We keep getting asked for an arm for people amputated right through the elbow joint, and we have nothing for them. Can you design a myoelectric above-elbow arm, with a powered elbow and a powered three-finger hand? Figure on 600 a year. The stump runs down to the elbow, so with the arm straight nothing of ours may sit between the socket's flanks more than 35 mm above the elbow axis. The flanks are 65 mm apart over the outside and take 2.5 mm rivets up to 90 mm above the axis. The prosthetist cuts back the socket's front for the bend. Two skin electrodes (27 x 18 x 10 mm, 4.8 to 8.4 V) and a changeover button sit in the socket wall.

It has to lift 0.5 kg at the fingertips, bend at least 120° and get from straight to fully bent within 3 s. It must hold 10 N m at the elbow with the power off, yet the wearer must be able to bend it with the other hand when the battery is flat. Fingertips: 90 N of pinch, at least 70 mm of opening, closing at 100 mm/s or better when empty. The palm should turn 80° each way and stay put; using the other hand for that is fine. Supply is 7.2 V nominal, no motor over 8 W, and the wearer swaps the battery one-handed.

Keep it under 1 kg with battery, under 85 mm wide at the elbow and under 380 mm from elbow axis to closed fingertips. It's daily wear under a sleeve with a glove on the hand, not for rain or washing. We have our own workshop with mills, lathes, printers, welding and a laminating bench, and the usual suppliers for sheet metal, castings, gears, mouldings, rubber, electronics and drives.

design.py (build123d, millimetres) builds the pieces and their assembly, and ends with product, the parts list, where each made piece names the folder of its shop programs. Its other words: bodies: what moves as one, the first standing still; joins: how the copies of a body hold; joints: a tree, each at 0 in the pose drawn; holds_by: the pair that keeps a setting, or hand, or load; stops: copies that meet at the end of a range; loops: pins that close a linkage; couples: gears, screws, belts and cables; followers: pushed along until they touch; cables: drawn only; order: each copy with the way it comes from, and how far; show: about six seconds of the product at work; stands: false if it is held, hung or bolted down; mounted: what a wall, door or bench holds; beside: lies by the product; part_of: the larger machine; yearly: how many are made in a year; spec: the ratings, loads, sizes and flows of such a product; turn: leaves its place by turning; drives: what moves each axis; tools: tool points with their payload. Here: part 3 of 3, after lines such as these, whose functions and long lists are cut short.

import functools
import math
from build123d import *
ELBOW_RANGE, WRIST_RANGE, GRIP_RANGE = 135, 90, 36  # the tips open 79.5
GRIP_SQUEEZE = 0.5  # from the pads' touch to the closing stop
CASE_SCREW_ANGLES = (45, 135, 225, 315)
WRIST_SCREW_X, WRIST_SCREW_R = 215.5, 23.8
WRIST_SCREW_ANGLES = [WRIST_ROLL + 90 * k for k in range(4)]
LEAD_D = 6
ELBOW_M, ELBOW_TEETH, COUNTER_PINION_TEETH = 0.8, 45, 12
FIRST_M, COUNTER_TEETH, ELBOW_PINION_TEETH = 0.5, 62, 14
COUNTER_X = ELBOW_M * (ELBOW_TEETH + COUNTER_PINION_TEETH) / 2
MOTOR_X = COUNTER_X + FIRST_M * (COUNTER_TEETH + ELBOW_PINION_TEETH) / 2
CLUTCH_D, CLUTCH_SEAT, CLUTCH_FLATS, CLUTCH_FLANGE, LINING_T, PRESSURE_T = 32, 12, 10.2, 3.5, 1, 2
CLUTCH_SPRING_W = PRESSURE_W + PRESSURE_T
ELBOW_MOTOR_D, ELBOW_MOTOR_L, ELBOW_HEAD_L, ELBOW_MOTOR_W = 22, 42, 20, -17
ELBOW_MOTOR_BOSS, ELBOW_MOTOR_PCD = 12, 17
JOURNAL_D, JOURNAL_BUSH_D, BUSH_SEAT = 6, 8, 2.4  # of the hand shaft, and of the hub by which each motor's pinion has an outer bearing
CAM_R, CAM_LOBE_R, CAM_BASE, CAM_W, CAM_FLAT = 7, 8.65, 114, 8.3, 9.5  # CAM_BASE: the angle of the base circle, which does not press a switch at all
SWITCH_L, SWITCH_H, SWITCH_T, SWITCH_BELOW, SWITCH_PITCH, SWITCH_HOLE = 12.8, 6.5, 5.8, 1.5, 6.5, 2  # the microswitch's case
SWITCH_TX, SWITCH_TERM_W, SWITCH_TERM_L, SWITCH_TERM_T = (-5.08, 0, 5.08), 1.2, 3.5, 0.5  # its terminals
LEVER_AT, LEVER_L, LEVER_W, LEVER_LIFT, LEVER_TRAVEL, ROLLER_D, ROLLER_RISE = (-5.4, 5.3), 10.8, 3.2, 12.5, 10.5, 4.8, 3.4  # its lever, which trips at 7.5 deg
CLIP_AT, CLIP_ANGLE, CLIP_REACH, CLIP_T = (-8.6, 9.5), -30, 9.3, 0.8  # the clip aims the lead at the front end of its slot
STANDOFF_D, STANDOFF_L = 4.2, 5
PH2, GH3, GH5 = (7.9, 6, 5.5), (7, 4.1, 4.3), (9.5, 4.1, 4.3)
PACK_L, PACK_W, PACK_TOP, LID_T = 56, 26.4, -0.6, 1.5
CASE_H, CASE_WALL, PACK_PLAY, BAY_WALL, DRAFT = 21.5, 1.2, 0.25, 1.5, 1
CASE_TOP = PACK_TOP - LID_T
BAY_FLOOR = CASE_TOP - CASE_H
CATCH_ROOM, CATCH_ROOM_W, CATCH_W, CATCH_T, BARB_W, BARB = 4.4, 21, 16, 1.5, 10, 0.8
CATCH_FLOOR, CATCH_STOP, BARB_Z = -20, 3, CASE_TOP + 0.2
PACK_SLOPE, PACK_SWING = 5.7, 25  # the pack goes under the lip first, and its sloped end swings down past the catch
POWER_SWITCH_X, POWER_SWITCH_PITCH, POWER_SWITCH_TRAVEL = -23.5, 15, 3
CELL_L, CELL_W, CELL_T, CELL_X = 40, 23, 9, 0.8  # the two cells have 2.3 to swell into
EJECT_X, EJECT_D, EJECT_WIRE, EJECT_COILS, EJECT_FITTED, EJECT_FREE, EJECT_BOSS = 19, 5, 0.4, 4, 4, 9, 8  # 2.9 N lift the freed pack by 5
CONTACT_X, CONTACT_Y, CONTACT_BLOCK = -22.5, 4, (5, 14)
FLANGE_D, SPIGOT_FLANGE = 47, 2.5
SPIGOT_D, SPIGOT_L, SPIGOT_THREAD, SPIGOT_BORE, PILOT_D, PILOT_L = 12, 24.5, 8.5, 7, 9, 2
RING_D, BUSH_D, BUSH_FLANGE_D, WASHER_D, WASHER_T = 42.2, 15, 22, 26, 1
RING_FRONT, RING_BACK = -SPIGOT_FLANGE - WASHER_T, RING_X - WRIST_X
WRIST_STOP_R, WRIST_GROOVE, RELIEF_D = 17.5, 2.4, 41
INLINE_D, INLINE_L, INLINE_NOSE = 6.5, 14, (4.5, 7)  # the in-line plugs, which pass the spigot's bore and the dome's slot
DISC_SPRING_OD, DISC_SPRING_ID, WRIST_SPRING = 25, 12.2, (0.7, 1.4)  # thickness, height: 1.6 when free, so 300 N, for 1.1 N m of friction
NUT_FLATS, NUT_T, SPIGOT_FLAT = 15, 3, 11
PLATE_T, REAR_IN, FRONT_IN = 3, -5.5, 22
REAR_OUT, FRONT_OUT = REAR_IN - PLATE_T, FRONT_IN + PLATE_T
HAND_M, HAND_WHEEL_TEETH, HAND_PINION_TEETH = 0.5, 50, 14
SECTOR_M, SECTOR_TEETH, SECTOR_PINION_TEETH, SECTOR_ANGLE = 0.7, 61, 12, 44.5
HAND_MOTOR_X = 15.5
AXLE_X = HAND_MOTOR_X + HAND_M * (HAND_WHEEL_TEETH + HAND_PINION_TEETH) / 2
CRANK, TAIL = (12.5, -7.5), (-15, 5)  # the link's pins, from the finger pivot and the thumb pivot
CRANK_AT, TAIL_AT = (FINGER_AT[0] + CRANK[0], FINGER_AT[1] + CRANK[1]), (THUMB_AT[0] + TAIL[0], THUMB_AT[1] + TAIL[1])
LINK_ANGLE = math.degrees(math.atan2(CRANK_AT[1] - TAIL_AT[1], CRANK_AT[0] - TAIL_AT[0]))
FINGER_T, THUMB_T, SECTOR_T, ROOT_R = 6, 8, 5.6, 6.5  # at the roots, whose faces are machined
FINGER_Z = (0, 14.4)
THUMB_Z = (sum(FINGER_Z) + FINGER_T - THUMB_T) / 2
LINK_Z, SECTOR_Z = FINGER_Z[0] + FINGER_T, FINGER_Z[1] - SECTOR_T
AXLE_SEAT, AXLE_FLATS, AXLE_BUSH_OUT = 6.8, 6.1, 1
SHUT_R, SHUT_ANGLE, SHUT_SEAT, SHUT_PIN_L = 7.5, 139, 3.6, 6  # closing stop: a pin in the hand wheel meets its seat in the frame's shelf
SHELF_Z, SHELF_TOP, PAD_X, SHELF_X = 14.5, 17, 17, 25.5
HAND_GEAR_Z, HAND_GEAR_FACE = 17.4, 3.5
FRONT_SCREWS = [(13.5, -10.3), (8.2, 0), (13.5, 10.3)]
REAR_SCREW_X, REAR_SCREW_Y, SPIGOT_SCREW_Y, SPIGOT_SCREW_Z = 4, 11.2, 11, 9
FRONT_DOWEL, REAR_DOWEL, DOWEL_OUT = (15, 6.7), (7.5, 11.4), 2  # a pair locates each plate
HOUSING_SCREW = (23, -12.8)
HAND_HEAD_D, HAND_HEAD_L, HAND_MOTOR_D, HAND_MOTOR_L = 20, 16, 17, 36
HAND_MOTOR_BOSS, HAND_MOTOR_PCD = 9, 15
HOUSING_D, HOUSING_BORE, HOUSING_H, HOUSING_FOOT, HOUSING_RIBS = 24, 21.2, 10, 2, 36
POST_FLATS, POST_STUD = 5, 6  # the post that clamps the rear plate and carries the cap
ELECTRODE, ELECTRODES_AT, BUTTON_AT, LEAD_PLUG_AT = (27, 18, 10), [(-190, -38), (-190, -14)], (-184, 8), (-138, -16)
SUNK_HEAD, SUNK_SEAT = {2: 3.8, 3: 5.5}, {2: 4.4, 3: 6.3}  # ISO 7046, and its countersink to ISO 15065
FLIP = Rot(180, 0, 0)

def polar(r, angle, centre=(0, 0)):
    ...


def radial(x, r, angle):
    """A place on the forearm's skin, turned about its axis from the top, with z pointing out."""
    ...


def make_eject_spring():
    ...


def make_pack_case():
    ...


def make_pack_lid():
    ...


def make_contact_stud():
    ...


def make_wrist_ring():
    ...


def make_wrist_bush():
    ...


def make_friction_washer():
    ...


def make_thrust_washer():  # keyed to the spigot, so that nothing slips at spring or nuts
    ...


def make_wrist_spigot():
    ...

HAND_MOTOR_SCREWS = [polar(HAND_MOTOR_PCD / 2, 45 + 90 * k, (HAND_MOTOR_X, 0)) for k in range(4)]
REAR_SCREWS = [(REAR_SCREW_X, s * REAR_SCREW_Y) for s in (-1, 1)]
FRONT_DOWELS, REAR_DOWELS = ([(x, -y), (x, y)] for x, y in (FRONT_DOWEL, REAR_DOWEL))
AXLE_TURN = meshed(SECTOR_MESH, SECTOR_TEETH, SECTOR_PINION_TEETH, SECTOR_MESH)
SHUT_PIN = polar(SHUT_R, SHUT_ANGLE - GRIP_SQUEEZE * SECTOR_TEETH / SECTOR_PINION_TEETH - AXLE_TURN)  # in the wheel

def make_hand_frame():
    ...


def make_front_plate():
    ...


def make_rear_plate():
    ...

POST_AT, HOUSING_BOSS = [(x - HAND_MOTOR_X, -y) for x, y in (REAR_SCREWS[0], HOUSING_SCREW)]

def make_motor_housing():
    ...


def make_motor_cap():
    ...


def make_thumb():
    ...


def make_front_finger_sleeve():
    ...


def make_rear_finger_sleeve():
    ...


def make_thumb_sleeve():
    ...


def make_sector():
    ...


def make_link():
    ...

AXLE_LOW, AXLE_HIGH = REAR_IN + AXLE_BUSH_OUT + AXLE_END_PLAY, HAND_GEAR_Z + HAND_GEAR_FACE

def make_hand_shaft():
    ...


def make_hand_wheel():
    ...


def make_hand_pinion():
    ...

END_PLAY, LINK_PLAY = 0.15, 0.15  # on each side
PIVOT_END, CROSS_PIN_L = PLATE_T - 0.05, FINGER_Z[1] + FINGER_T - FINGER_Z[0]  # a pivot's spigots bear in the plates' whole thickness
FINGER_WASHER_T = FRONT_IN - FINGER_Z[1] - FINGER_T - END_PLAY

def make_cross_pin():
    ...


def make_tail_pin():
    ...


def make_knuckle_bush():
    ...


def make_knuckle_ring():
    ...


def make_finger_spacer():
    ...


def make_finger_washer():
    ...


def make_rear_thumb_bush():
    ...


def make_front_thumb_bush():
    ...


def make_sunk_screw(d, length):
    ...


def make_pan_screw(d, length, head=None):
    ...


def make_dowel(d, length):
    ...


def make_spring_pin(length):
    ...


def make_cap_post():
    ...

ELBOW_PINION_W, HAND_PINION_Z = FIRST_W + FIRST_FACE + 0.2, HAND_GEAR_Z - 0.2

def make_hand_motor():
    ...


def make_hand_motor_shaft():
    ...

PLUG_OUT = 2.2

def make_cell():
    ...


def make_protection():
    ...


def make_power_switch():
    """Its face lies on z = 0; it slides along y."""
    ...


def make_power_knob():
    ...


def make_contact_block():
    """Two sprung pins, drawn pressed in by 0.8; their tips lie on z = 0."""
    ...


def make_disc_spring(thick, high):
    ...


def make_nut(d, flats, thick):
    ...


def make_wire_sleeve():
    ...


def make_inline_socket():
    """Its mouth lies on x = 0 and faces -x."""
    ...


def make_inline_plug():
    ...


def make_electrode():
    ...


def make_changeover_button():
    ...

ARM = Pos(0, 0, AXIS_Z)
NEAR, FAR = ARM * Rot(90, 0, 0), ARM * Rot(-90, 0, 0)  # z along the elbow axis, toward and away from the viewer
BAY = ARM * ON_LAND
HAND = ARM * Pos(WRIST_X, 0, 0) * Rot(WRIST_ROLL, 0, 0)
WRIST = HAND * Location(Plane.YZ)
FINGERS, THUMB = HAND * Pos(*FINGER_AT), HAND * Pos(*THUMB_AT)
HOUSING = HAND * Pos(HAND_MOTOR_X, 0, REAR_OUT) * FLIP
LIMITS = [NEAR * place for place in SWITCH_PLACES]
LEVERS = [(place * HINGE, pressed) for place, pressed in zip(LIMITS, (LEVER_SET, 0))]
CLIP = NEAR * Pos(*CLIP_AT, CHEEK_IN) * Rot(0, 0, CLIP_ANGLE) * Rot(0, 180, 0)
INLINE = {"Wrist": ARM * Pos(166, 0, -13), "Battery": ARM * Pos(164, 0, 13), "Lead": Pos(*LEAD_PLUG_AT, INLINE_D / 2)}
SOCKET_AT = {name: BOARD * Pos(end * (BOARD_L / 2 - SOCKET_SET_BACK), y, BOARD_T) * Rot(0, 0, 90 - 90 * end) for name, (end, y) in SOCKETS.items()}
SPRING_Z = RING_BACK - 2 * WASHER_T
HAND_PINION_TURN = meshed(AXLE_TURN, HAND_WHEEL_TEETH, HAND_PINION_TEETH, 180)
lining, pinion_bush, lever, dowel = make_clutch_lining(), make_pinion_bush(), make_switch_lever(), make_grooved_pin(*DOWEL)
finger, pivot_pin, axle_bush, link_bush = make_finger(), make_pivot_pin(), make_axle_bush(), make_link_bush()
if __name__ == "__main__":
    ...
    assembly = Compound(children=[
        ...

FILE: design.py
        BAY * Pos(EJECT_X, 0, BAY_FLOOR - EJECT_FITTED) * make_eject_spring(),  # Eject spring-1
        BAY * Pos(CONTACT_X, 0, BAY_FLOOR) * make_contact_block(),  # Contact block-1
        BAY * Pos(0, 0, CASE_TOP) * make_pack_case(),  # Pack case-1
        BAY * Pos(0, 0, CASE_TOP) * make_pack_lid(),  # Pack lid-1
        *[BAY * Pos(CONTACT_X, y, BAY_FLOOR) * make_contact_stud() for y in (-CONTACT_Y, CONTACT_Y)],  # Contact stud
        *[BAY * Pos(CELL_X, 0, BAY_FLOOR + CASE_WALL + k * CELL_T) * make_cell() for k in range(2)],  # Cell
        BAY * Pos(CELL_X - CELL_L / 2, 0, BAY_FLOOR + CASE_WALL + CELL_T) * make_protection(),  # Protection module-1
        BAY * Pos(POWER_SWITCH_X, 0, CASE_TOP) * make_power_switch(),  # Power switch-1
        BAY * Pos(POWER_SWITCH_X, POWER_SWITCH_TRAVEL / 2, CASE_TOP) * make_power_knob(),  # Power knob-1
        *[BAY * Pos(POWER_SWITCH_X, s * POWER_SWITCH_PITCH / 2, PACK_TOP) * make_sunk_screw(2, 4) for s in (-1, 1)],  # Power switch screw
        WRIST * Pos(0, 0, RING_BACK) * make_wrist_ring(),  # Wrist ring-1
        WRIST * Pos(0, 0, RING_BACK + 0.3) * make_wrist_bush(),  # Wrist bush-1
        *[ARM * radial(WRIST_SCREW_X, WRIST_SCREW_R, a) * make_sunk_screw(3, 8) for a in WRIST_SCREW_ANGLES],  # Wrist screw
        WRIST * make_wrist_spigot(),  # Wrist spigot-1
        WRIST * make_wire_sleeve(),  # Wire sleeve-1
        INLINE["Wrist"] * make_inline_socket(),  # Wrist socket-1
        INLINE["Wrist"] * make_inline_plug(),  # Wrist plug-1
        INLINE["Battery"] * make_inline_socket(),  # Battery socket-1
        INLINE["Battery"] * make_inline_plug(),  # Battery plug-1
        INLINE["Lead"] * make_inline_socket(),  # Lead socket-1
        INLINE["Lead"] * make_inline_plug(),  # Lead plug-1
        WRIST * Pos(0, 0, RING_BACK - WASHER_T) * make_friction_washer(),  # Friction washer-1
        WRIST * Pos(0, 0, SPRING_Z) * make_thrust_washer(),  # Thrust washer-1
        WRIST * Pos(0, 0, SPRING_Z) * FLIP * make_disc_spring(*WRIST_SPRING),  # Disc spring-1
        *[WRIST * Pos(0, 0, SPRING_Z - WRIST_SPRING[1] - k * NUT_T) * Rot(180, 0, 90 * k) * make_nut(SPIGOT_D, NUT_FLATS, NUT_T) for k in range(2)],  # Wrist nut
        WRIST * Pos(0, WRIST_STOP_R, RING_FRONT - 2) * make_dowel(3, 8),  # Wrist stop pin-1
        *[WRIST * Pos(s * SPIGOT_SCREW_Y, SPIGOT_SCREW_Z, -SPIGOT_FLANGE) * FLIP * make_sunk_screw(3, 10) for s in (-1, 1)],  # Spigot screw
        HAND * make_hand_frame(),  # Hand frame-1
        HAND * Pos(0, 0, FRONT_IN) * make_front_plate(),  # Front plate-1
        HAND * Pos(0, 0, REAR_OUT) * make_rear_plate(),  # Rear plate-1
        *[HAND * Pos(x, y, FRONT_OUT) * make_sunk_screw(3, 8) for x, y in FRONT_SCREWS],  # Front plate screw
        *[HAND * Pos(x, y) * end * dowel for end, pair in ((Pos(0, 0, REAR_IN - DOWEL_OUT), REAR_DOWELS), (Pos(0, 0, FRONT_IN + DOWEL_OUT) * FLIP, FRONT_DOWELS)) for x, y in pair],  # Plate dowel
        HOUSING * make_motor_housing(),  # Motor housing-1
        HOUSING * Pos(0, 0, HOUSING_H) * make_motor_cap(),  # Motor cap-1
        HOUSING * Pos(*POST_AT) * Rot(0, 0, -15) * make_cap_post(),  # Cap post-1
        HOUSING * Pos(*POST_AT, HOUSING_H + HOUSING_FOOT) * make_pan_screw(2.5, 6),  # Cap screw-1
        HAND * Pos(*REAR_SCREWS[1], REAR_OUT) * FLIP * make_pan_screw(2.5, 8),  # Rear plate screw-1
        HAND * Pos(*HOUSING_SCREW, REAR_IN) * make_pan_screw(2.2, 8, (4.2, 1.8)),  # Housing screw-1
        HAND * Pos(HAND_MOTOR_X, 0, SHELF_Z) * Rot(0, 0, 90) * make_hand_motor(),  # Hand motor-1
        HAND * Pos(HAND_MOTOR_X, 0, SHELF_Z) * Rot(0, 0, HAND_PINION_TURN) * make_hand_motor_shaft(),  # Hand motor shaft-1
        HAND * Pos(HAND_MOTOR_X, 0, HAND_PINION_Z) * Rot(0, 0, HAND_PINION_TURN) * make_hand_pinion(),  # Hand pinion-1
        *[HAND * Pos(x, y, SHELF_TOP) * make_sunk_screw(2, 5) for x, y in HAND_MOTOR_SCREWS],  # Hand motor screw
        HAND * Pos(AXLE_X, 0) * Rot(0, 0, AXLE_TURN) * make_hand_shaft(),  # Hand shaft-1
        HAND * Pos(AXLE_X, 0, HAND_GEAR_Z) * Rot(0, 0, AXLE_TURN) * make_hand_wheel(),  # Hand wheel-1
        HAND * Pos(AXLE_X, 0, AXLE_HIGH - 0.1) * Rot(0, 0, AXLE_TURN) * Pos(*SHUT_PIN) * make_spring_pin(SHUT_PIN_L),  # Grip stop pin-1
        *[HAND * Pos(AXLE_X, 0, z) * axle_bush for z in (REAR_IN - BUSH_SEAT, FRONT_IN - AXLE_BUSH_OUT)],  # Axle bush
        *[pivot * Pos(0, 0, REAR_IN - PIVOT_END) * pivot_pin for pivot in (FINGERS, THUMB)],  # Pivot pin
        *[pivot * end * make_pan_screw(3, 6) for end in (Pos(0, 0, REAR_OUT) * FLIP, Pos(0, 0, FRONT_OUT)) for pivot in (FINGERS, THUMB)],  # Pivot screw
        FINGERS * Pos(0, 0, REAR_IN) * make_finger_spacer(),  # Finger spacer-1
        FINGERS * Pos(0, 0, FRONT_IN - FINGER_WASHER_T) * make_finger_washer(),  # Finger washer-1
        *[FINGERS * Pos(0, 0, z) * finger for z in FINGER_Z],  # Finger
        FINGERS * Pos(0, 0, FINGER_Z[0] + FINGER_T / 2) * make_rear_finger_sleeve(),  # Rear finger sleeve-1
        FINGERS * Pos(0, 0, FINGER_Z[1] + FINGER_T / 2) * make_front_finger_sleeve(),  # Front finger sleeve-1
        FINGERS * Pos(0, 0, FINGER_Z[0]) * make_knuckle_bush(),  # Knuckle bush-1
        FINGERS * Pos(0, 0, LINK_Z) * make_knuckle_ring(),  # Knuckle ring-1
        FINGERS * Pos(0, 0, SECTOR_Z) * make_sector(),  # Sector-1
        FINGERS * Pos(*CRANK, FINGER_Z[0] + 0.1) * make_cross_pin(),  # Cross pin-1
        *[FINGERS * Pos(*CRANK) * end * make_pan_screw(2.5, 5) for end in (Pos(0, 0, FINGER_Z[0]) * FLIP, Pos(0, 0, FINGER_Z[1] + FINGER_T))],  # Cross screw
        *[HAND * Pos(*at, LINK_Z) * link_bush for at in (CRANK_AT, TAIL_AT)],  # Link bush
        HAND * Pos(*TAIL_AT, LINK_Z + LINK_PLAY) * Rot(0, 0, LINK_ANGLE) * make_link(),  # Link-1
        THUMB * Pos(0, 0, THUMB_Z) * make_thumb(),  # Thumb-1
        THUMB * Pos(0, 0, THUMB_Z + THUMB_T / 2) * make_thumb_sleeve(),  # Thumb sleeve-1
        THUMB * Pos(0, 0, THUMB_Z) * FLIP * make_rear_thumb_bush(),  # Rear thumb bush-1
        THUMB * Pos(0, 0, THUMB_Z + THUMB_T) * make_front_thumb_bush(),  # Front thumb bush-1
        THUMB * Pos(*TAIL, LINK_Z) * make_tail_pin(),  # Tail pin-1
        THUMB * Pos(*TAIL, THUMB_Z + THUMB_T) * make_pan_screw(2.5, 5),  # Tail screw-1
        *[Pos(*at) * make_electrode() for at in ELECTRODES_AT],  # Electrode
        Pos(*BUTTON_AT) * make_changeover_button(),  # Changeover button-1
    ])

# ================================================================ product
YEARLY = 600
ALU, GEAR_STEEL, TOUGH_STEEL, STAINLESS = "aluminium 7075-T6", "case-hardening steel 16MnCr5", "alloy steel 42CrMo4", "stainless steel 304"
BLACK, ANODISED, BLACKENED = "#141416 plastic", "#1a1a1d anodised", "blackened steel"
MADE = {
    "Forearm shell": ("ABS", BLACK), "Elbow dome": ("ABS", "#08080a gloss plastic"), "Hub cover": ("ABS", BLACK),
    "Socket strap": (STAINLESS, "stainless steel"), "Strap boss": (STAINLESS, "stainless steel"),
    "Elbow shaft": (TOUGH_STEEL, "steel"), "Elbow wheel": (GEAR_STEEL, "steel"), "Countershaft": (GEAR_STEEL, "steel"),
    "Counter wheel": (GEAR_STEEL, "steel"), "Elbow pinion": (GEAR_STEEL, "steel"), "Limit cam": (ALU, "aluminium"),
    "Drive cheek": (ALU, "aluminium"), "Switch cheek": (ALU, "aluminium"), "Case spacer": (ALU, "aluminium"),
    "Board tray": ("aluminium 5052-H32", "aluminium"), "Controller": ("FR4", "green plastic"),
    "Battery frame": ("ABS", BLACK), "Pack case": ("ABS", BLACK), "Pack lid": ("ABS", BLACK), "Contact stud": ("phosphor bronze", "gold"),
    "Wrist ring": (ALU, ANODISED), "Wrist bush": ("acetal (POM)", BLACK), "Wrist spigot": (ALU, ANODISED),
    "Friction washer": ("acetal (POM)", "white plastic"), "Thrust washer": (STAINLESS, "stainless steel"),
    "Hand frame": (ALU, ANODISED), "Front plate": ("phenolic laminate", "#26262a plastic"), "Rear plate": ("phenolic laminate", "#26262a plastic"),
    "Motor housing": ("ABS", BLACK), "Motor cap": ("ABS", BLACK),
    "Hand pinion": (GEAR_STEEL, BLACKENED), "Hand wheel": (GEAR_STEEL, BLACKENED), "Hand shaft": (GEAR_STEEL, BLACKENED), "Sector": (GEAR_STEEL, BLACKENED),
    "Axle bush": ("phosphor bronze", "bronze"), "Knuckle bush": ("phosphor bronze", "bronze"), "Link bush": ("phosphor bronze", "bronze"),
    "Pivot pin": ("hardened shaft steel", "steel"), "Cross pin": (TOUGH_STEEL, BLACKENED), "Tail pin": (TOUGH_STEEL, BLACKENED), "Link": (TOUGH_STEEL, BLACKENED),
    "Knuckle ring": (TOUGH_STEEL, BLACKENED), "Finger spacer": ("acetal (POM)", "white plastic"),
    "Rear thumb bush": ("brass C360", "brass"), "Front thumb bush": ("brass C360", "brass"),
    "Finger": (ALU, ANODISED), "Thumb": (ALU, ANODISED),
    "Front finger sleeve": ("silicone", "#151518 rubber"), "Rear finger sleeve": ("silicone", "#151518 rubber"), "Thumb sleeve": ("silicone", "#151518 rubber"),
    "Hub washer": (STAINLESS, "stainless steel"), "Clutch lining": ("phenolic laminate", "brown plastic"), "Pressure plate": (TOUGH_STEEL, "steel"),
    "Pinion bridge": (ALU, "aluminium"), "Pinion bush": ("phosphor bronze", "bronze"), "Finger washer": ("brass C360", "brass"),
    "Bay seal": ("ABS", BLACK), "Eject spring": (STAINLESS, "stainless steel"),
}
PITCH = {2: 0.4, 2.5: 0.45, 3: 0.5, 12: 1}


def thread(d, start, end, male=False):
    return {"male": male, "d": d, "pitch": PITCH[d], "from": list(start), "to": list(end)}


def unit(name, material, finish, grams, **more):
    return {"bought": name, "material": material, "finish": finish, "grams": grams, **more}


def sunk(d, length, finish="stainless steel"):
    return {"bought": f"countersunk cross-recess screw ISO 7046 M{d}x{length}, A2", "material": "stainless steel", "finish": finish,
            "threads": [thread(d, (0, 0, (d - SUNK_SEAT[d]) / 2), (0, 0, -length), True)]}


def pan(d, length, finish="stainless steel"):
    return {"bought": f"ISO7045 M{d}x{length}", "finish": finish}


def face_threads(pcd, first_hole):
    return [thread(2, (*polar(pcd / 2, first_hole + 90 * k), 0), (*polar(pcd / 2, first_hole + 90 * k), -4)) for k in range(4)]


# Both gear motors come from a drive maker, built to order with their locks; their insides are not drawn
ELBOW_MOTOR = "planetary gear motor 22 mm, 7.2 V 8 W, 1.6 ohm, 51:1, 166 rpm, 0.2 N m, with roller back-lock that holds 0.8 N m"
HAND_MOTOR = "two-speed planetary gear motor 20 mm, coreless 7.2 V 5 W, 2.6 ohm, 45:1 for 175 rpm and 180:1 for 0.85 N m peak, with back-lock and slip clutch"
LIMIT_SWITCH = "subminiature microswitch with lever, roller, 13 x 6, 3 A, PCB"
NEEDLE_BEARING = "drawn cup needle bearing HK0606, 6 x 10 x 6"
POWER_SWITCH = "slide switch 1P2T, 19.5 x 5.6, 3 A 12 V, with tapped ears"
DOWEL_PIN = unit("half-length grooved pin 2 x 6, steel, DIN 1472", "steel", "steel", 0.15)
PANEL_NUT = unit("hexagon panel nut M12x1, 15 across flats, 3 thick, brass", "brass", "nickel", 2.1, threads=[thread(SPIGOT_D, (0, 0, 0), (0, 0, NUT_T))])
# Machine screws and nuts are set with medium threadlocker, kept off the ABS; gear teeth and pivots are greased,
# but for the elbow wheel and its pinion: their teeth get an air-drying MoS2 film, so that the linings beside them stay dry.
BOUGHT = {
    "Hub screw": sunk(3, 8), "Spacer screw": sunk(3, 10), "Spigot screw": sunk(3, 10), "Shell screw": sunk(3, 8), "Dome screw": sunk(3, 8),
    "Wrist screw": sunk(3, 8, BLACKENED), "Front plate screw": sunk(3, 8, BLACKENED),
    "Elbow motor screw": sunk(2, 12), "Hand motor screw": sunk(2, 5), "Power switch screw": sunk(2, 4),
    "Limit switch screw": pan(2, 14), "Limit nut": {"bought": "ISO4032 M2"}, "Clip screw": pan(2.5, 12), "Clip nut": {"bought": "ISO4032 M2.5"},
    "Tray screw": pan(2.5, 6), "Board screw": pan(2.5, 6), "Pivot screw": pan(3, 6),
    "Cap screw": pan(2.5, 6, BLACKENED), "Rear plate screw": pan(2.5, 8), "Cross screw": pan(2.5, 5, BLACKENED), "Tail screw": pan(2.5, 5, BLACKENED),
    "Cap post": unit("male-female hexagon standoff M2.5 x 10 + 6, 5 across flats, brass", "brass", "black nickel", 1.8,
                     threads=[thread(2.5, (0, 0, 0), (0, 0, -POST_STUD), True), thread(2.5, (0, 0, HOUSING_H), (0, 0, HOUSING_H - POST_STUD))]),
    "Housing screw": {"bought": "TAPPING 2.2x8", "finish": BLACKENED}, "Standoff": {"bought": f"STANDOFF M2.5x{STANDOFF_L}"},
    "Wrist stop pin": unit("hardened dowel pin 3 m6 x 8, steel, ISO 8734", "hardened steel", "steel", 0.44),
    "Elbow stop pin": unit("hardened dowel pin 4 m6 x 6, steel, DIN 6325", "hardened steel", "steel", 0.58),
    "Bridge dowel": DOWEL_PIN, "Plate dowel": DOWEL_PIN,
    "Grip stop pin": unit("slotted spring pin ISO 8752 3 x 6, heavy duty, 6.32 kN", "spring steel", BLACKENED, 0.2, flexible=True),
    "Clutch spring": unit("disc spring DIN 2093 B, 25 x 12.2 x 0.9, 862 N", "spring steel", BLACKENED, 2.64, flexible=True), "Clutch nut": PANEL_NUT,
    "Needle bearing cup": unit(NEEDLE_BEARING, "case-hardened sheet steel", "bright steel", 0.9),
    "Needle bearing cage": unit(NEEDLE_BEARING, "bearing steel 100Cr6 needles in a steel cage", "bright steel", 0.6),
    "Elbow bearing inner": {"bought": "BEARING 688"}, "Elbow bearing outer": {"bought": "BEARING 688"},
    "Counter bearing inner": {"bought": "BEARING 686"}, "Counter bearing outer": {"bought": "BEARING 686"},
    "Elbow motor": unit(ELBOW_MOTOR, "steel", "steel", 76, threads=face_threads(ELBOW_MOTOR_PCD, 0)), "Elbow motor shaft": unit(ELBOW_MOTOR, "steel", "steel", 1.2),
    "Hand motor": unit(HAND_MOTOR, "steel", BLACKENED, 48, threads=face_threads(HAND_MOTOR_PCD, 45)), "Hand motor shaft": unit(HAND_MOTOR, "steel", "steel", 0.6),
    "Limit switch": unit(LIMIT_SWITCH, "pbt", "black plastic", 0.45), "Switch lever": unit(LIMIT_SWITCH, "stainless steel 301", "stainless steel", 0.2),
    "Switch terminals": unit(LIMIT_SWITCH, "brass", "silver-plated", 0.066),
    "Power switch": unit(POWER_SWITCH, "steel", "steel", 1.1, threads=[thread(2, (0, s * POWER_SWITCH_PITCH / 2, 0), (0, s * POWER_SWITCH_PITCH / 2, -2)) for s in (-1, 1)]),
    "Power knob": unit(POWER_SWITCH, "acetal", "black plastic", 0.05),

    "Lead clip": unit("nylon P-clip 6 mm, 5.4 wide, M2.5", "PA6", "white plastic", 0.2),
    "Power socket": unit("JST S2B-PH-SM4-TB socket, 2 poles, 2 A", "PA6", "white plastic", 0.3), "Power plug": unit("JST PHR-2 keyed plug, 2 poles, 2 A", "PA6", "white plastic", 0.15),
    "Electrode socket": unit("JST SM05B-GHS-TB socket, 5 poles, 1 A", "PA6", "white plastic", 0.2), "Electrode plug": unit("JST GHR-05V-S keyed plug, 5 poles, 1 A", "PA6", "white plastic", 0.1),
    "Limit socket": unit("JST SM03B-GHS-TB socket, 3 poles, 1 A", "PA6", "white plastic", 0.15), "Limit plug": unit("JST GHR-03V-S keyed plug, 3 poles, 1 A", "PA6", "white plastic", 0.1),
    "Wrist socket": unit("round in-line socket 6.5 mm, 2 poles, 3 A, key A", "PA6", "black plastic", 0.6), "Wrist plug": unit("round in-line plug 6.5 mm, 2 poles, 3 A, key A", "PA6", "black plastic", 0.4),
    "Battery socket": unit("round in-line socket 6.5 mm, 2 poles, 3 A, key B", "PA6", "red plastic", 0.6), "Battery plug": unit("round in-line plug 6.5 mm, 2 poles, 3 A, key B", "PA6", "red plastic", 0.4),
    "Lead socket": unit("round in-line socket 6.5 mm, 5 poles, 1 A, keyed", "PA6", "light grey plastic", 0.6), "Lead plug": unit("round in-line plug 6.5 mm, 5 poles, 1 A, keyed", "PA6", "light grey plastic", 0.4),
    "Cell": unit("lithium polymer pouch cell 902340, 3.7 V, 880 mAh", "lithium polymer", "aluminium", 17),
    "Protection module": unit("2S lithium protection and balancing module with thermistor, 7.4 V 3 A", "FR4", "green plastic", 0.6),
    "Contact block": unit("spring-pin battery contact block, 2 poles, 3 A, gold plated", "PA6 and brass", "black plastic", 0.7),
    "Disc spring": unit("disc spring DIN 2093 C, 25 x 12.2 x 0.7, 600 N", "spring steel", BLACKENED, 2.05, flexible=True),
    "Wrist nut": PANEL_NUT,
    "Wire sleeve": unit("silicone insulating sleeve 7.3 x 0.8, cut to 27.5", "silicone", "white rubber", 0.4),
    "Electrode": unit("myoelectric skin electrode with amplifier, 27 x 18 x 10, 4.8 to 8.4 V", "ABS and titanium", "light grey plastic", 4.5),
    "Changeover button": unit("sealed push button 14 mm, 12 V 50 mA", "ABS", "light grey plastic", 1.5),
}
pieces = {name: {"folder": name.lower().replace(" ", "_"), "material": material, "finish": finish} for name, (material, finish) in MADE.items()} | BOUGHT
pieces["Wrist spigot"]["threads"] = [thread(SPIGOT_D, (0, 0, -SPIGOT_L), (0, 0, SPIGOT_THREAD - SPIGOT_L), True)]
pieces["Elbow shaft"]["threads"] = [thread(CLUTCH_SEAT, (0, 0, CAM_W), (0, 0, CLUTCH_SPRING_W), True)]


def copies(name, count):
    return [f"{name}-{k + 1}" for k in range(count)]


def at(place, *point):
    return [round(v, 3) for v in (place * Pos(*point)).position]


def way(place, *direction):
    return [round(v, 5) for v in (place * Pos(*direction or (0, 0, 1))).position - place.position]


def put(names, place, *direction, travel=40):
    return {"put": [names] if isinstance(names, str) else names, "from": way(place, *direction), "travel": travel}


def first(name):
    return {"put": [name]}


def group(name, *steps):
    return {"group": name, "steps": list(steps)}


def hinge(name, on, moves, place, **more):
    return {"name": name, "type": "hinge", "on": on, "moves": moves, "at": at(place, 0, 0, 0), "axis": way(place), **more}


def cable(d, finish, *runs):
    """Runs of (body, place, points). A point may name its heading after its x, y, z; else it heads midway between the legs that meet there."""
    points = [(body, Vector(at(place, *p[:3]))) for body, place, some in runs for p in some]
    named = [Vector(way(place, *p[3])) if p[3:] else None for _, place, some in runs for p in some]
    legs = [(b[1] - a[1]).normalized() for a, b in zip(points, points[1:])]
    heads = [(a + b if own is None else own).normalized() for own, a, b in zip(named, legs[:1] + legs, legs + legs[-1:])]
    return {"d": d, "finish": finish, "through": [[body, list(p), [round(v, 4) for v in head]] for (body, p), head in zip(points, heads)]}


def plug_end(name, size, side=0):
    """The end of a lead in this plug."""
    return ("forearm", SOCKET_AT[name], [(PLUG_OUT, side, size[2] / 2, BACK)])


def radial_screws(name, angles):
    return [put(f"{name}-{k + 1}", ARM * Rot(a, 0, 0), travel=15) for k, a in enumerate(angles)]


BACK, AHEAD, BELOW = (-1, 0, 0), (1, 0, 0), (0, 0, -1)
PAIR = ((1, "red plastic"), (-1, "black plastic"))
LEAD_ANCHOR = (-80, -6, -12)  # from the elbow axis: where the lead is taped to the wearer's socket
EYE = (CLIP_REACH, LEAD_D / 2 + CLIP_T)
MOTOR_BACK = -ELBOW_MOTOR_W - ELBOW_MOTOR_L

product = {
    "name": "Myoelectric above-elbow arm with three-finger hand",
    "yearly": YEARLY,
    "part_of": "upper-arm prosthesis, whose socket carries the straps",
    "stands": False,
    "mounted": copies("Socket strap", 2),
    "beside": [*copies("Electrode", 2), "Changeover button-1", "Lead socket-1", "Lead plug-1"],  # in use they sit in the wall of the wearer's socket
    "pieces": pieces,
    "bodies": {
        "upper arm": [*copies("Socket strap", 2), *copies("Elbow bearing inner", 2), "Elbow shaft-1", "Elbow wheel-1"],
        "forearm": [
            "Forearm shell-1", "Elbow dome-1", *copies("Shell screw", 4), *copies("Dome screw", 4), "Drive cheek-1", "Switch cheek-1", *copies("Case spacer", 2), *copies("Spacer screw", 4),
            *copies("Elbow bearing outer", 2), "Counter bearing outer-1", "Needle bearing cup-1", "Elbow motor-1", *copies("Elbow motor screw", 3), "Pinion bridge-1", "Pinion bush-1", *copies("Bridge dowel", 2),
            *copies("Limit switch", 2), *copies("Switch terminals", 2), *copies("Limit switch screw", 4), *copies("Limit nut", 4),
            "Lead clip-1", "Clip screw-1", "Clip nut-1", "Board tray-1", *copies("Tray screw", 4), *copies("Standoff", 4), "Controller-1", *copies("Board screw", 4),
            *copies("Power socket", 3), *copies("Power plug", 3), "Electrode socket-1", "Electrode plug-1", "Limit socket-1", "Limit plug-1",
            "Battery frame-1", "Bay seal-1", "Eject spring-1", "Contact block-1", "Pack case-1", "Pack lid-1", *copies("Contact stud", 2), *copies("Cell", 2), "Protection module-1", "Power switch-1", *copies("Power switch screw", 2),
            "Wrist ring-1", "Wrist bush-1", *copies("Wrist screw", 4), "Wrist socket-1", "Wrist plug-1", "Battery socket-1", "Battery plug-1"],
        "countershaft": ["Countershaft-1", "Counter wheel-1", "Counter bearing inner-1", "Needle bearing cage-1"],
        "elbow rotor": ["Elbow motor shaft-1", "Elbow pinion-1"],
        "extension lever": ["Switch lever-1"], "flexion lever": ["Switch lever-2"], "power knob": ["Power knob-1"],
        "hand": [
            "Hand frame-1", "Wrist spigot-1", "Wire sleeve-1", "Friction washer-1", "Thrust washer-1", "Disc spring-1", *copies("Wrist nut", 2), "Wrist stop pin-1", *copies("Spigot screw", 2),
            "Front plate-1", "Rear plate-1", *copies("Front plate screw", 3), *copies("Plate dowel", 4), "Motor housing-1", "Motor cap-1", "Cap post-1", "Cap screw-1", "Rear plate screw-1", "Housing screw-1",
            "Hand motor-1", *copies("Hand motor screw", 4), "Pinion bush-2", *copies("Axle bush", 2), *copies("Pivot pin", 2), *copies("Pivot screw", 4), "Finger spacer-1", "Finger washer-1"],
        "hand rotor": ["Hand motor shaft-1", "Hand pinion-1"],
        "hand shaft": ["Hand shaft-1", "Hand wheel-1", "Grip stop pin-1"],
        "fingers": [*copies("Finger", 2), "Rear finger sleeve-1", "Front finger sleeve-1", "Knuckle bush-1", "Knuckle ring-1", "Sector-1", "Cross pin-1", *copies("Cross screw", 2), "Link bush-1"],
        "link": ["Link-1"],
        "thumb": ["Thumb-1", "Thumb sleeve-1", "Rear thumb bush-1", "Front thumb bush-1", "Tail pin-1", "Tail screw-1", "Link bush-2"],
    },
    "joins": [
        *[[f"Socket strap-{k}", f"Strap boss-{k}", "weld"] for k in (1, 2)],
        *[[f"Hub cover-{k}", f"Hub washer-{k}", "glue"] for k in (1, 2)],
        ["Elbow stop pin-1", "Elbow shaft-1", "press"], *[[f"Elbow bearing inner-{k}", "Elbow shaft-1", "press"] for k in (1, 2)], ["Elbow bearing outer-2", "Drive cheek-1", "press"],
        ["Counter bearing inner-1", "Countershaft-1", "press"], ["Counter bearing outer-1", "Switch cheek-1", "press"], ["Needle bearing cup-1", "Drive cheek-1", "press"],
        *[[piece, "Pinion bridge-1", "press"] for piece in ("Pinion bush-1", *copies("Bridge dowel", 2))],
        ["Counter wheel-1", "Countershaft-1", "glue"], ["Elbow pinion-1", "Elbow motor shaft-1", "glue"], ["Limit cam-1", "Elbow shaft-1", "glue"],  # retaining compound; the flats carry the torque
        *[[standoff, "Board tray-1", "press"] for standoff in copies("Standoff", 4)],  # self-clinching
        *[[socket, "Controller-1", "solder"] for socket in (*copies("Power socket", 3), "Electrode socket-1", "Limit socket-1")],
        *[[plug, plug.replace("plug", "socket"), "press"] for plug in (*copies("Power plug", 3), "Electrode plug-1", "Limit plug-1", *[f"{name} plug-1" for name in INLINE])],  # their own latches hold them
        ["Battery frame-1", "Forearm shell-1", "glue"], ["Contact block-1", "Battery frame-1", "glue"], ["Pack case-1", "Battery frame-1", "snap"],
        ["Bay seal-1", "Battery frame-1", "glue"], ["Contact block-1", "Bay seal-1", "glue"], ["Eject spring-1", "Battery frame-1", "press"],
        ["Pack lid-1", "Pack case-1", "weld"],  # ultrasonic, on a bead that melts away and is not drawn
        *[[stud, "Pack case-1", "glue"] for stud in copies("Contact stud", 2)],
        ["Cell-1", "Pack case-1", "glue"], ["Cell-2", "Cell-1", "glue"], ["Protection module-1", "Cell-1", "glue"],  # double-sided tape
        ["Wrist bush-1", "Wrist ring-1", "press"], ["Wrist stop pin-1", "Wrist spigot-1", "press"], ["Wire sleeve-1", "Wrist spigot-1", "press"],
        ["Axle bush-1", "Rear plate-1", "press"], ["Axle bush-2", "Front plate-1", "press"], ["Pinion bush-2", "Front plate-1", "press"],
        *[[pin, "Hand frame-1", "press"] for pin in copies("Plate dowel", 4)], ["Grip stop pin-1", "Hand wheel-1", "press"],
        ["Hand pinion-1", "Hand motor shaft-1", "glue"], ["Hand wheel-1", "Hand shaft-1", "glue"],  # retaining compound; the flats carry the torque
        *[["Knuckle bush-1", piece, "press"] for piece in ("Finger-1", "Sector-1", "Finger-2")],
        ["Rear thumb bush-1", "Thumb-1", "press"], ["Front thumb bush-1", "Thumb-1", "press"],
        ["Rear finger sleeve-1", "Finger-1", "overmould"], ["Front finger sleeve-1", "Finger-2", "overmould"], ["Thumb sleeve-1", "Thumb-1", "overmould"],
    ],
    "joints": [
        hinge("elbow", "upper arm", "forearm", NEAR, range=[0, ELBOW_RANGE]),  # the switches trip 1 deg before each end, in which the shorted motor stops; the stop pin lies 4 deg beyond
        hinge("countershaft", "forearm", "countershaft", NEAR * Pos(COUNTER_X, 0)),
        hinge("elbow rotor", "forearm", "elbow rotor", NEAR * Pos(MOTOR_X, 0, ELBOW_MOTOR_W)),
        *[hinge(f"{end} limit", "forearm", f"{end} lever", place * FLIP, range=[-pressed, round(LEVER_TRAVEL - pressed, 1)]) for end, (place, pressed) in zip(("extension", "flexion"), LEVERS)],
        {"name": "power", "type": "slide", "on": "forearm", "moves": "power knob", "at": at(BAY, POWER_SWITCH_X, 0, CASE_TOP), "axis": way(BAY, 0, -1, 0), "range": [0, POWER_SWITCH_TRAVEL],
         "holds_by": ["Power knob-1", "Power switch-1"]},
        hinge("wrist", "forearm", "hand", WRIST * Pos(0, 0, RING_FRONT), range=[-WRIST_RANGE, WRIST_RANGE], holds_by=["Friction washer-1", "Wrist ring-1"]),
        hinge("grip", "hand", "fingers", FINGERS * Pos(0, 0, SECTOR_Z), range=[-GRIP_SQUEEZE, GRIP_RANGE]),  # at the stop each pad has given 0.5
        hinge("link", "fingers", "link", FINGERS * Pos(*CRANK, LINK_Z)),
        hinge("thumb", "hand", "thumb", THUMB * Pos(0, 0, THUMB_Z)),
        hinge("hand shaft", "hand", "hand shaft", HAND * Pos(AXLE_X, 0, SECTOR_Z)),
        hinge("hand rotor", "hand", "hand rotor", HAND * Pos(HAND_MOTOR_X, 0, SHELF_Z)),
    ],
    "stops": [{"joint": "wrist", "at": s * WRIST_RANGE, "between": ["Wrist stop pin-1", "Wrist ring-1"]} for s in (-1, 1)]
             + [{"joint": "grip", "at": -GRIP_SQUEEZE, "between": ["Grip stop pin-1", "Hand frame-1"]}],
    "loops": [{"between": ["link", "thumb"], "at": at(THUMB, *TAIL, LINK_Z), "axis": way(HAND)}],
    "couples": [
        {"follows": "countershaft", "drive": "elbow", "ratio": ELBOW_TEETH / COUNTER_PINION_TEETH, "between": ["Countershaft-1", "Elbow wheel-1"]},
        {"follows": "elbow rotor", "drive": "countershaft", "ratio": -COUNTER_TEETH / ELBOW_PINION_TEETH, "between": ["Elbow pinion-1", "Counter wheel-1"]},
        {"follows": "hand shaft", "drive": "grip", "ratio": -SECTOR_TEETH / SECTOR_PINION_TEETH, "between": ["Hand shaft-1", "Sector-1"]},
        {"follows": "hand rotor", "drive": "hand shaft", "ratio": -HAND_WHEEL_TEETH / HAND_PINION_TEETH, "between": ["Hand pinion-1", "Hand wheel-1"]},
    ],
    "followers": [{"joint": f"{end} limit", "between": [f"Switch lever-{k}", "Limit cam-1"], "toward": -1} for k, end in ((1, "extension"), (2, "flexion"))],
    # Elbow: 0.2 N m x 16.6 x 0.9 = 3 N m at 60 deg/s. The back-lock holds 0.8 x 16.6 = 13.3 N m; the clutch slips before that, and lets a flat arm be bent by hand.
    "drives": [
        {"joint": "elbow", "by": ["Elbow motor-1", "Elbow motor shaft-1"], "rated": 3, "peak": 6, "speed": 60, "brake": True},
        {"joint": "grip", "by": ["Hand motor-1", "Hand motor shaft-1"], "rated": 6.8, "peak": 13.1, "speed": 57, "brake": True},
    ],
    "tools": [{"on": "Hand frame-1", "at": at(HAND, 90, -22, THUMB_Z + THUMB_T / 2), "payload_kg": 0.5}],
    # Rails: VBAT, 6.4 to 8.4 V, 1.5 A peak, wired for 2 A: cells, protection module, power switch, studs, contact block, battery lead with its in-line plug, J1, 2 A fuse F1.
    #        +3V3, 20 mA: regulator U2 from VBAT, for the microcontroller U1.
    # Elbow motor: H-bridge Q1 to Q6, J2, red and black wires. Hand motor: H-bridge Q7 to Q12, J3, in-line plug, wires through the wrist's bore.
    # Each bridge is interlocked, has its own dead time, and shorts its motor to brake it. U1's comparators chop the current at 1.5 A by the shunts;
    # it opens the hand with a quarter of the current, and ends each move of the hand on stall. The two motors never run together.
    # Limit switches: inputs of U1, J5, a two-core lead each, with a common ground. Both are pressed only when an arm with a cam for 90 to 100 deg is pushed far past its powered end; U1 then lets it straighten only. Electrodes and changeover button: VBAT, ground and three inputs of U1, J4, sleeved lead, in-line plug.
    # The power switch cuts both drives; the back-locks are mechanical and then hold.
    "cables": [
        # From clip to anchor the sleeved lead is 104 long and stands in an arch; at full flexion it needs 99 to turn on a radius of 18.
        cable(LEAD_D, "#f0e2c8 plastic", ("forearm", CLIP, [(-4, *EYE), (2, *EYE, AHEAD)]),
              ("forearm", ARM, [(-12.6, -10.85, 23, (-0.81, -0.39, 0.44)), (-20.9, -16.4, 29.3, (-0.76, -0.42, 0.5)), (-44, -20.3, 30.4, (-0.87, 0, -0.48))]),
              ("upper arm", ARM, [(*LEAD_ANCHOR, (-0.9, 0.09, -0.42))]), ("upper arm", INLINE["Lead"], [(INLINE_L, 0, 0, BACK)])),
        cable(2.4, "white plastic", ("forearm", CLIP, [(-4, *EYE)]), ("forearm", ARM, [(5, -8.6, 15.6), (12, -8, 19.5), (20, -8, 22.2), (32, -10, 21), (44, -15, 15.3), (52.5, -17.3, 9), (56.5, -16, 1.5), (60, -12.5, -4.5)]), plug_end("electrodes", GH5)),
        *[cable(1.4, "#f0e2c8 plastic", ("upper arm", INLINE["Lead"], [(INLINE_NOSE[1] - INLINE_L, 0, 0, BACK)]), ("upper arm", Pos(), [(x + reach, y, 3, BACK)]))
          for (x, y), reach in (*[(place, ELECTRODE[0] / 2) for place in ELECTRODES_AT], (BUTTON_AT, 7))],
        *[cable(1.2, colour, ("forearm", ARM, [(MOTOR_X + s * 6.6, MOTOR_BACK - 1.2, -0.8), *lead, (58, -21.5, s - 4.2), (59, -10, s - 4.8), (59, 3 - s, s - 5.5, (0, 1, 0))]), plug_end("elbow", PH2, s))
          for s, colour, lead in ((1, "red plastic", [(52.5, MOTOR_BACK - 1, -2.5)]), (-1, "black plastic", [(39, MOTOR_BACK - 1, -4), (46, MOTOR_BACK - 1, -5.5), (52.5, MOTOR_BACK - 0.8, -6)]))],
        *[cable(1.4, "grey plastic", ("forearm", place, [(SWITCH_TX[-1], -SWITCH_BELOW - SWITCH_TERM_L, SWITCH_T / 2)]), ("forearm", ARM, way_on), plug_end("limits", GH3, s))
          for place, s, way_on in zip(LIMITS, (0.8, -0.8), ([(29, -9.5, -10.4), (36, -7, -12.3), (45, -4, -12.6), (56, -0.5, -9.5)], [(29, -9.5, 10.2), (38, -7, 12.6), (47, -4, 11.4), (52.4, -1, 6.2), (54.8, 1, -0.5), (59, 1.6, -6)]))],
        # The loops let the in-line plugs be drawn out of the wrist, and closed or opened there.
        *[cable(1.2, colour, ("forearm", BAY, [(CONTACT_X + 0.7, s * CONTACT_Y, BAY_FLOOR - 5.2), (CONTACT_X + 12, 6 + 2 * s, BAY_FLOOR - 4.5)]),
                ("forearm", ARM, [(105, 7 + s, -2), (130, 8 + s, 0), (160, 11 + s, 3), (186, 11 + s, 4, AHEAD), (193 + s, 5.5 + s / 2, 8.5, (0, -0.8, 0.6)), (186, s, 13, BACK)]),
                ("forearm", INLINE["Battery"], [(INLINE_L, s, 0, BACK)])) for s, colour in PAIR],
        *[cable(1.2, colour, ("forearm", INLINE["Battery"], [(INLINE_NOSE[1] - INLINE_L, s, 0, BACK)]),
                ("forearm", ARM, [(150 - s, s / 2 - 5.5, 10.5, (0, -0.9, -0.4)), (157, -11 - s, 8, AHEAD), (182, -12 - s, 4, AHEAD), (189 + s, -10 - s / 2, -1.5 - s / 2, (0, 0.4, -0.9)), (182, -8, -7 - s, BACK), (160, 2 + s, -6)]),
                plug_end("battery", PH2, s)) for s, colour in PAIR],
        *[cable(1.1, colour, ("hand", HAND, [(HAND_MOTOR_X - 0.2, 5.1 * s, SHELF_Z - HAND_MOTOR_L - 1.2), (9, 1.6 * s, -23.3, (-1, -0.4 * s, 0)), *[(5.6, 0.6 * s, z, (0, 0, 1)) for z in (-19.8, -5.5)],
                                             (0, 0.8 * s, 0, BACK), (-SPIGOT_L - 2, 0.8 * s, 0, BACK)]), ("forearm", INLINE["Wrist"], [(INLINE_L, s, 0, BACK)])) for s, colour in PAIR],
        *[cable(1.1, colour, ("forearm", INLINE["Wrist"], [(INLINE_NOSE[1] - INLINE_L, s, 0, BACK)]),
                ("forearm", ARM, [(152 + s, 6 + s / 2, -12, (0, 1, 0.2)), (159, 12 - s, -10.5, AHEAD), (178, 14 - s, -7, AHEAD), (185 - s, 9.5, -3, (0, -0.75, 0.65)), (178, 5 + s, 1, BACK), (160, s - 2, 0)]),
                plug_end("hand", PH2, s)) for s, colour in PAIR],
        cable(0.9, "red plastic", ("forearm", BAY, [(CELL_X - CELL_L / 2 - 0.8, 0, BAY_FLOOR + 13), (POWER_SWITCH_X + 0.25, 0, CASE_TOP - 7)])),
        cable(0.9, "red plastic", ("forearm", BAY, [(POWER_SWITCH_X, 3, CASE_TOP - 7.5), (CONTACT_X, CONTACT_Y, BAY_FLOOR + 3.5)])),
        cable(0.9, "black plastic", ("forearm", BAY, [(CELL_X - CELL_L / 2 - 0.8, -7, BAY_FLOOR + 7.5), (CONTACT_X, -CONTACT_Y, BAY_FLOOR + 3.5)])),
        # The cells' four tabs are soldered straight to the protection module, the middle two to its balancing tap, and are not drawn
    ],
    "order": [
        group("drive cheek", first("Drive cheek-1"),
              put(["Elbow bearing inner-2", "Elbow bearing outer-2"], NEAR), put(["Needle bearing cup-1", "Needle bearing cage-1"], NEAR),
              put(copies("Case spacer", 2), NEAR), put(["Spacer screw-3", "Spacer screw-4"], FAR)),
        group("pinion bridge", first("Pinion bridge-1"), put("Pinion bush-1", FAR), put(copies("Bridge dowel", 2), NEAR)),
        group("elbow shaft", first("Elbow shaft-1"), put("Elbow stop pin-1", FAR),
              *[put(name, NEAR, travel=50) for name in ("Clutch lining-1", "Elbow wheel-1", "Clutch lining-2", "Pressure plate-1", *copies("Clutch spring", 2), "Clutch nut-1", "Limit cam-1")]),
        group("switch cheek", first("Switch cheek-1"),
              put(["Elbow bearing inner-1", "Elbow bearing outer-1"], FAR), put(["Counter bearing inner-1", "Counter bearing outer-1"], FAR),
              *[put([f"Limit switch-{k}", f"Switch lever-{k}", f"Switch terminals-{k}"], FAR) for k in (1, 2)], put(copies("Limit switch screw", 4), NEAR), put(copies("Limit nut", 4), FAR),
              put("Lead clip-1", FAR), put("Clip screw-1", NEAR), put("Clip nut-1", FAR)),
        group("controller", first("Board tray-1"), put(copies("Standoff", 4), ARM, *BELOW), put("Controller-1", ARM),
              put([*copies("Power socket", 3), "Electrode socket-1", "Limit socket-1"], ARM), put(copies("Board screw", 4), ARM),
              put(["Power plug-2", "Electrode plug-1", "Limit plug-1"], ARM, *BACK, travel=10), put(["Power plug-1", "Power plug-3"], ARM, *AHEAD, travel=10)),
        group("elbow drive", first("@drive cheek"), put("Countershaft-1", NEAR), put("Counter wheel-1", FAR),
              put(["Elbow motor-1", "Elbow motor shaft-1"], NEAR), put("Elbow pinion-1", FAR), put("@pinion bridge", FAR), put(copies("Elbow motor screw", 3), FAR),
              put("@elbow shaft", NEAR, travel=60), put("@switch cheek", NEAR), put(["Spacer screw-1", "Spacer screw-2"], NEAR), put("@controller", ARM, *BELOW), put(copies("Tray screw", 4), ARM, *BELOW)),
        group("battery frame", first("Battery frame-1"), put("Bay seal-1", BAY, *BELOW), put("Contact block-1", BAY, *BELOW), put("Eject spring-1", BAY)),
        group("pack lid", first("Pack lid-1"), put(["Power switch-1", "Power knob-1"], BAY, *BELOW), put(copies("Power switch screw", 2), BAY)),
        group("pack", first("Pack case-1"), put(copies("Contact stud", 2), BAY, *BELOW), put("Cell-1", BAY), put("Cell-2", BAY), put("Protection module-1", BAY), put("@pack lid", BAY)),
        *[group(f"strap {k}", first(f"Strap boss-{k}"), put(f"Socket strap-{k}", side)) for k, side in ((1, NEAR), (2, FAR))],
        *[group(f"hub {k}", first(f"Hub cover-{k}"), put(f"Hub washer-{k}", side, *BELOW)) for k, side in ((1, NEAR), (2, FAR))],
        group("rear finger", first("Finger-1"), put("Rear finger sleeve-1", HAND)),
        group("front finger", first("Finger-2"), put("Front finger sleeve-1", HAND)),
        group("thumb", first("Thumb-1"), put("Thumb sleeve-1", HAND), put("Rear thumb bush-1", HAND, *BELOW), put("Front thumb bush-1", HAND)),
        group("digits", first("@rear finger"), put("Knuckle bush-1", HAND), put("Cross pin-1", HAND), put("Cross screw-1", HAND, *BELOW), put("Link-1", HAND),
              put(copies("Link bush", 2), HAND), put("Knuckle ring-1", HAND), put("Sector-1", HAND), put("@thumb", HAND), put("Tail pin-1", HAND, *BELOW), put("Tail screw-1", HAND),
              put("@front finger", HAND), put("Cross screw-2", HAND)),
        group("rear plate", first("Rear plate-1"), put("Axle bush-1", HAND), put("Motor housing-1", HAND, *BELOW), put("Housing screw-1", HAND),
              put(copies("Pivot pin", 2), HAND), put(["Pivot screw-1", "Pivot screw-2"], HAND, *BELOW)),
        group("front plate", first("Front plate-1"), put(["Axle bush-2", "Pinion bush-2"], HAND, *BELOW)),
        group("hand shaft", first("Hand wheel-1"), put("Grip stop pin-1", HAND, *BELOW), put("Hand shaft-1", HAND, *BELOW)),
        group("wrist ring", first("Wrist ring-1"), put("Wrist bush-1", WRIST)),
        group("hand", first("Hand frame-1"), put(["Plate dowel-1", "Plate dowel-2"], HAND, *BELOW), put(["Plate dowel-3", "Plate dowel-4"], HAND),
              put("Wrist spigot-1", WRIST, *BELOW), put(["Wrist stop pin-1", "Wire sleeve-1"], WRIST, *BELOW), put(copies("Spigot screw", 2), WRIST, *BELOW),
              put(["Hand motor-1", "Hand motor shaft-1"], HAND, *BELOW, travel=60), put(copies("Hand motor screw", 4), HAND), put("Hand pinion-1", HAND),
              put("@rear plate", HAND, *BELOW, travel=60), put(["Rear plate screw-1", "Cap post-1"], HAND, *BELOW), put("Motor cap-1", HAND, *BELOW), put("Cap screw-1", HAND, *BELOW),
              put("Finger spacer-1", HAND), put("@digits", HAND), put("Finger washer-1", HAND), put("@hand shaft", HAND), put("@front plate", HAND),
              put([*copies("Front plate screw", 3), "Pivot screw-3", "Pivot screw-4"], HAND), put("@wrist ring", WRIST, *BELOW),
              *[put(name, WRIST, *BELOW) for name in ("Friction washer-1", "Thrust washer-1", "Disc spring-1", "Wrist nut-1", "Wrist nut-2")]),
        *[group(f"{name.lower()} plug", first(f"{name} socket-1"), put(f"{name} plug-1", ARM, *BACK)) for name in INLINE],
        first("Forearm shell-1"), put("@battery frame", BAY), put("@elbow drive", ARM, *BACK, travel=160), *radial_screws("Shell screw", CASE_SCREW_ANGLES),
        put("@battery plug", WRIST, travel=80), put("@wrist plug", WRIST, travel=80), put("@hand", WRIST, travel=60), *radial_screws("Wrist screw", WRIST_SCREW_ANGLES),
        put("Elbow dome-1", ARM, *BACK), *radial_screws("Dome screw", CASE_SCREW_ANGLES),
        *[put(name, side) for k, side in ((1, NEAR), (2, FAR)) for name in (f"@strap {k}", f"@hub {k}", f"Hub screw-{k}")],
        put("@pack", BAY, math.cos(math.radians(PACK_SWING + 3)), 0, math.sin(math.radians(PACK_SWING + 3)), travel=70)
        | {"turn": {"at": at(BAY, BARB - PACK_L / 2, 0, BARB_Z + 0.4), "axis": way(BAY, 0, -1, 0), "angle": PACK_SWING}},
        put([*copies("Electrode", 2), "Changeover button-1"], ARM), put("@lead plug", ARM),
    ],
    "show": [
        {"move": {"elbow": 35, "grip": GRIP_RANGE}, "seconds": 1.2}, {"move": {"wrist": 70}, "seconds": 0.8}, {"move": {"grip": 5}, "seconds": 0.7},
        {"move": {"elbow": 125}, "seconds": 1.5}, {"move": {"elbow": 20, "wrist": 0}, "seconds": 1.8}, {"move": {"grip": GRIP_RANGE}, "seconds": 0.7}, {"move": {"elbow": 0, "grip": 0}, "seconds": 0.8},
    ],
    "spec": {"grams": 870, "volts": 7.2, "watts": 8, "loads": [{"joint": "elbow", "newton_metres": 10}, {"joint": "grip", "newtons": 90}]},
}
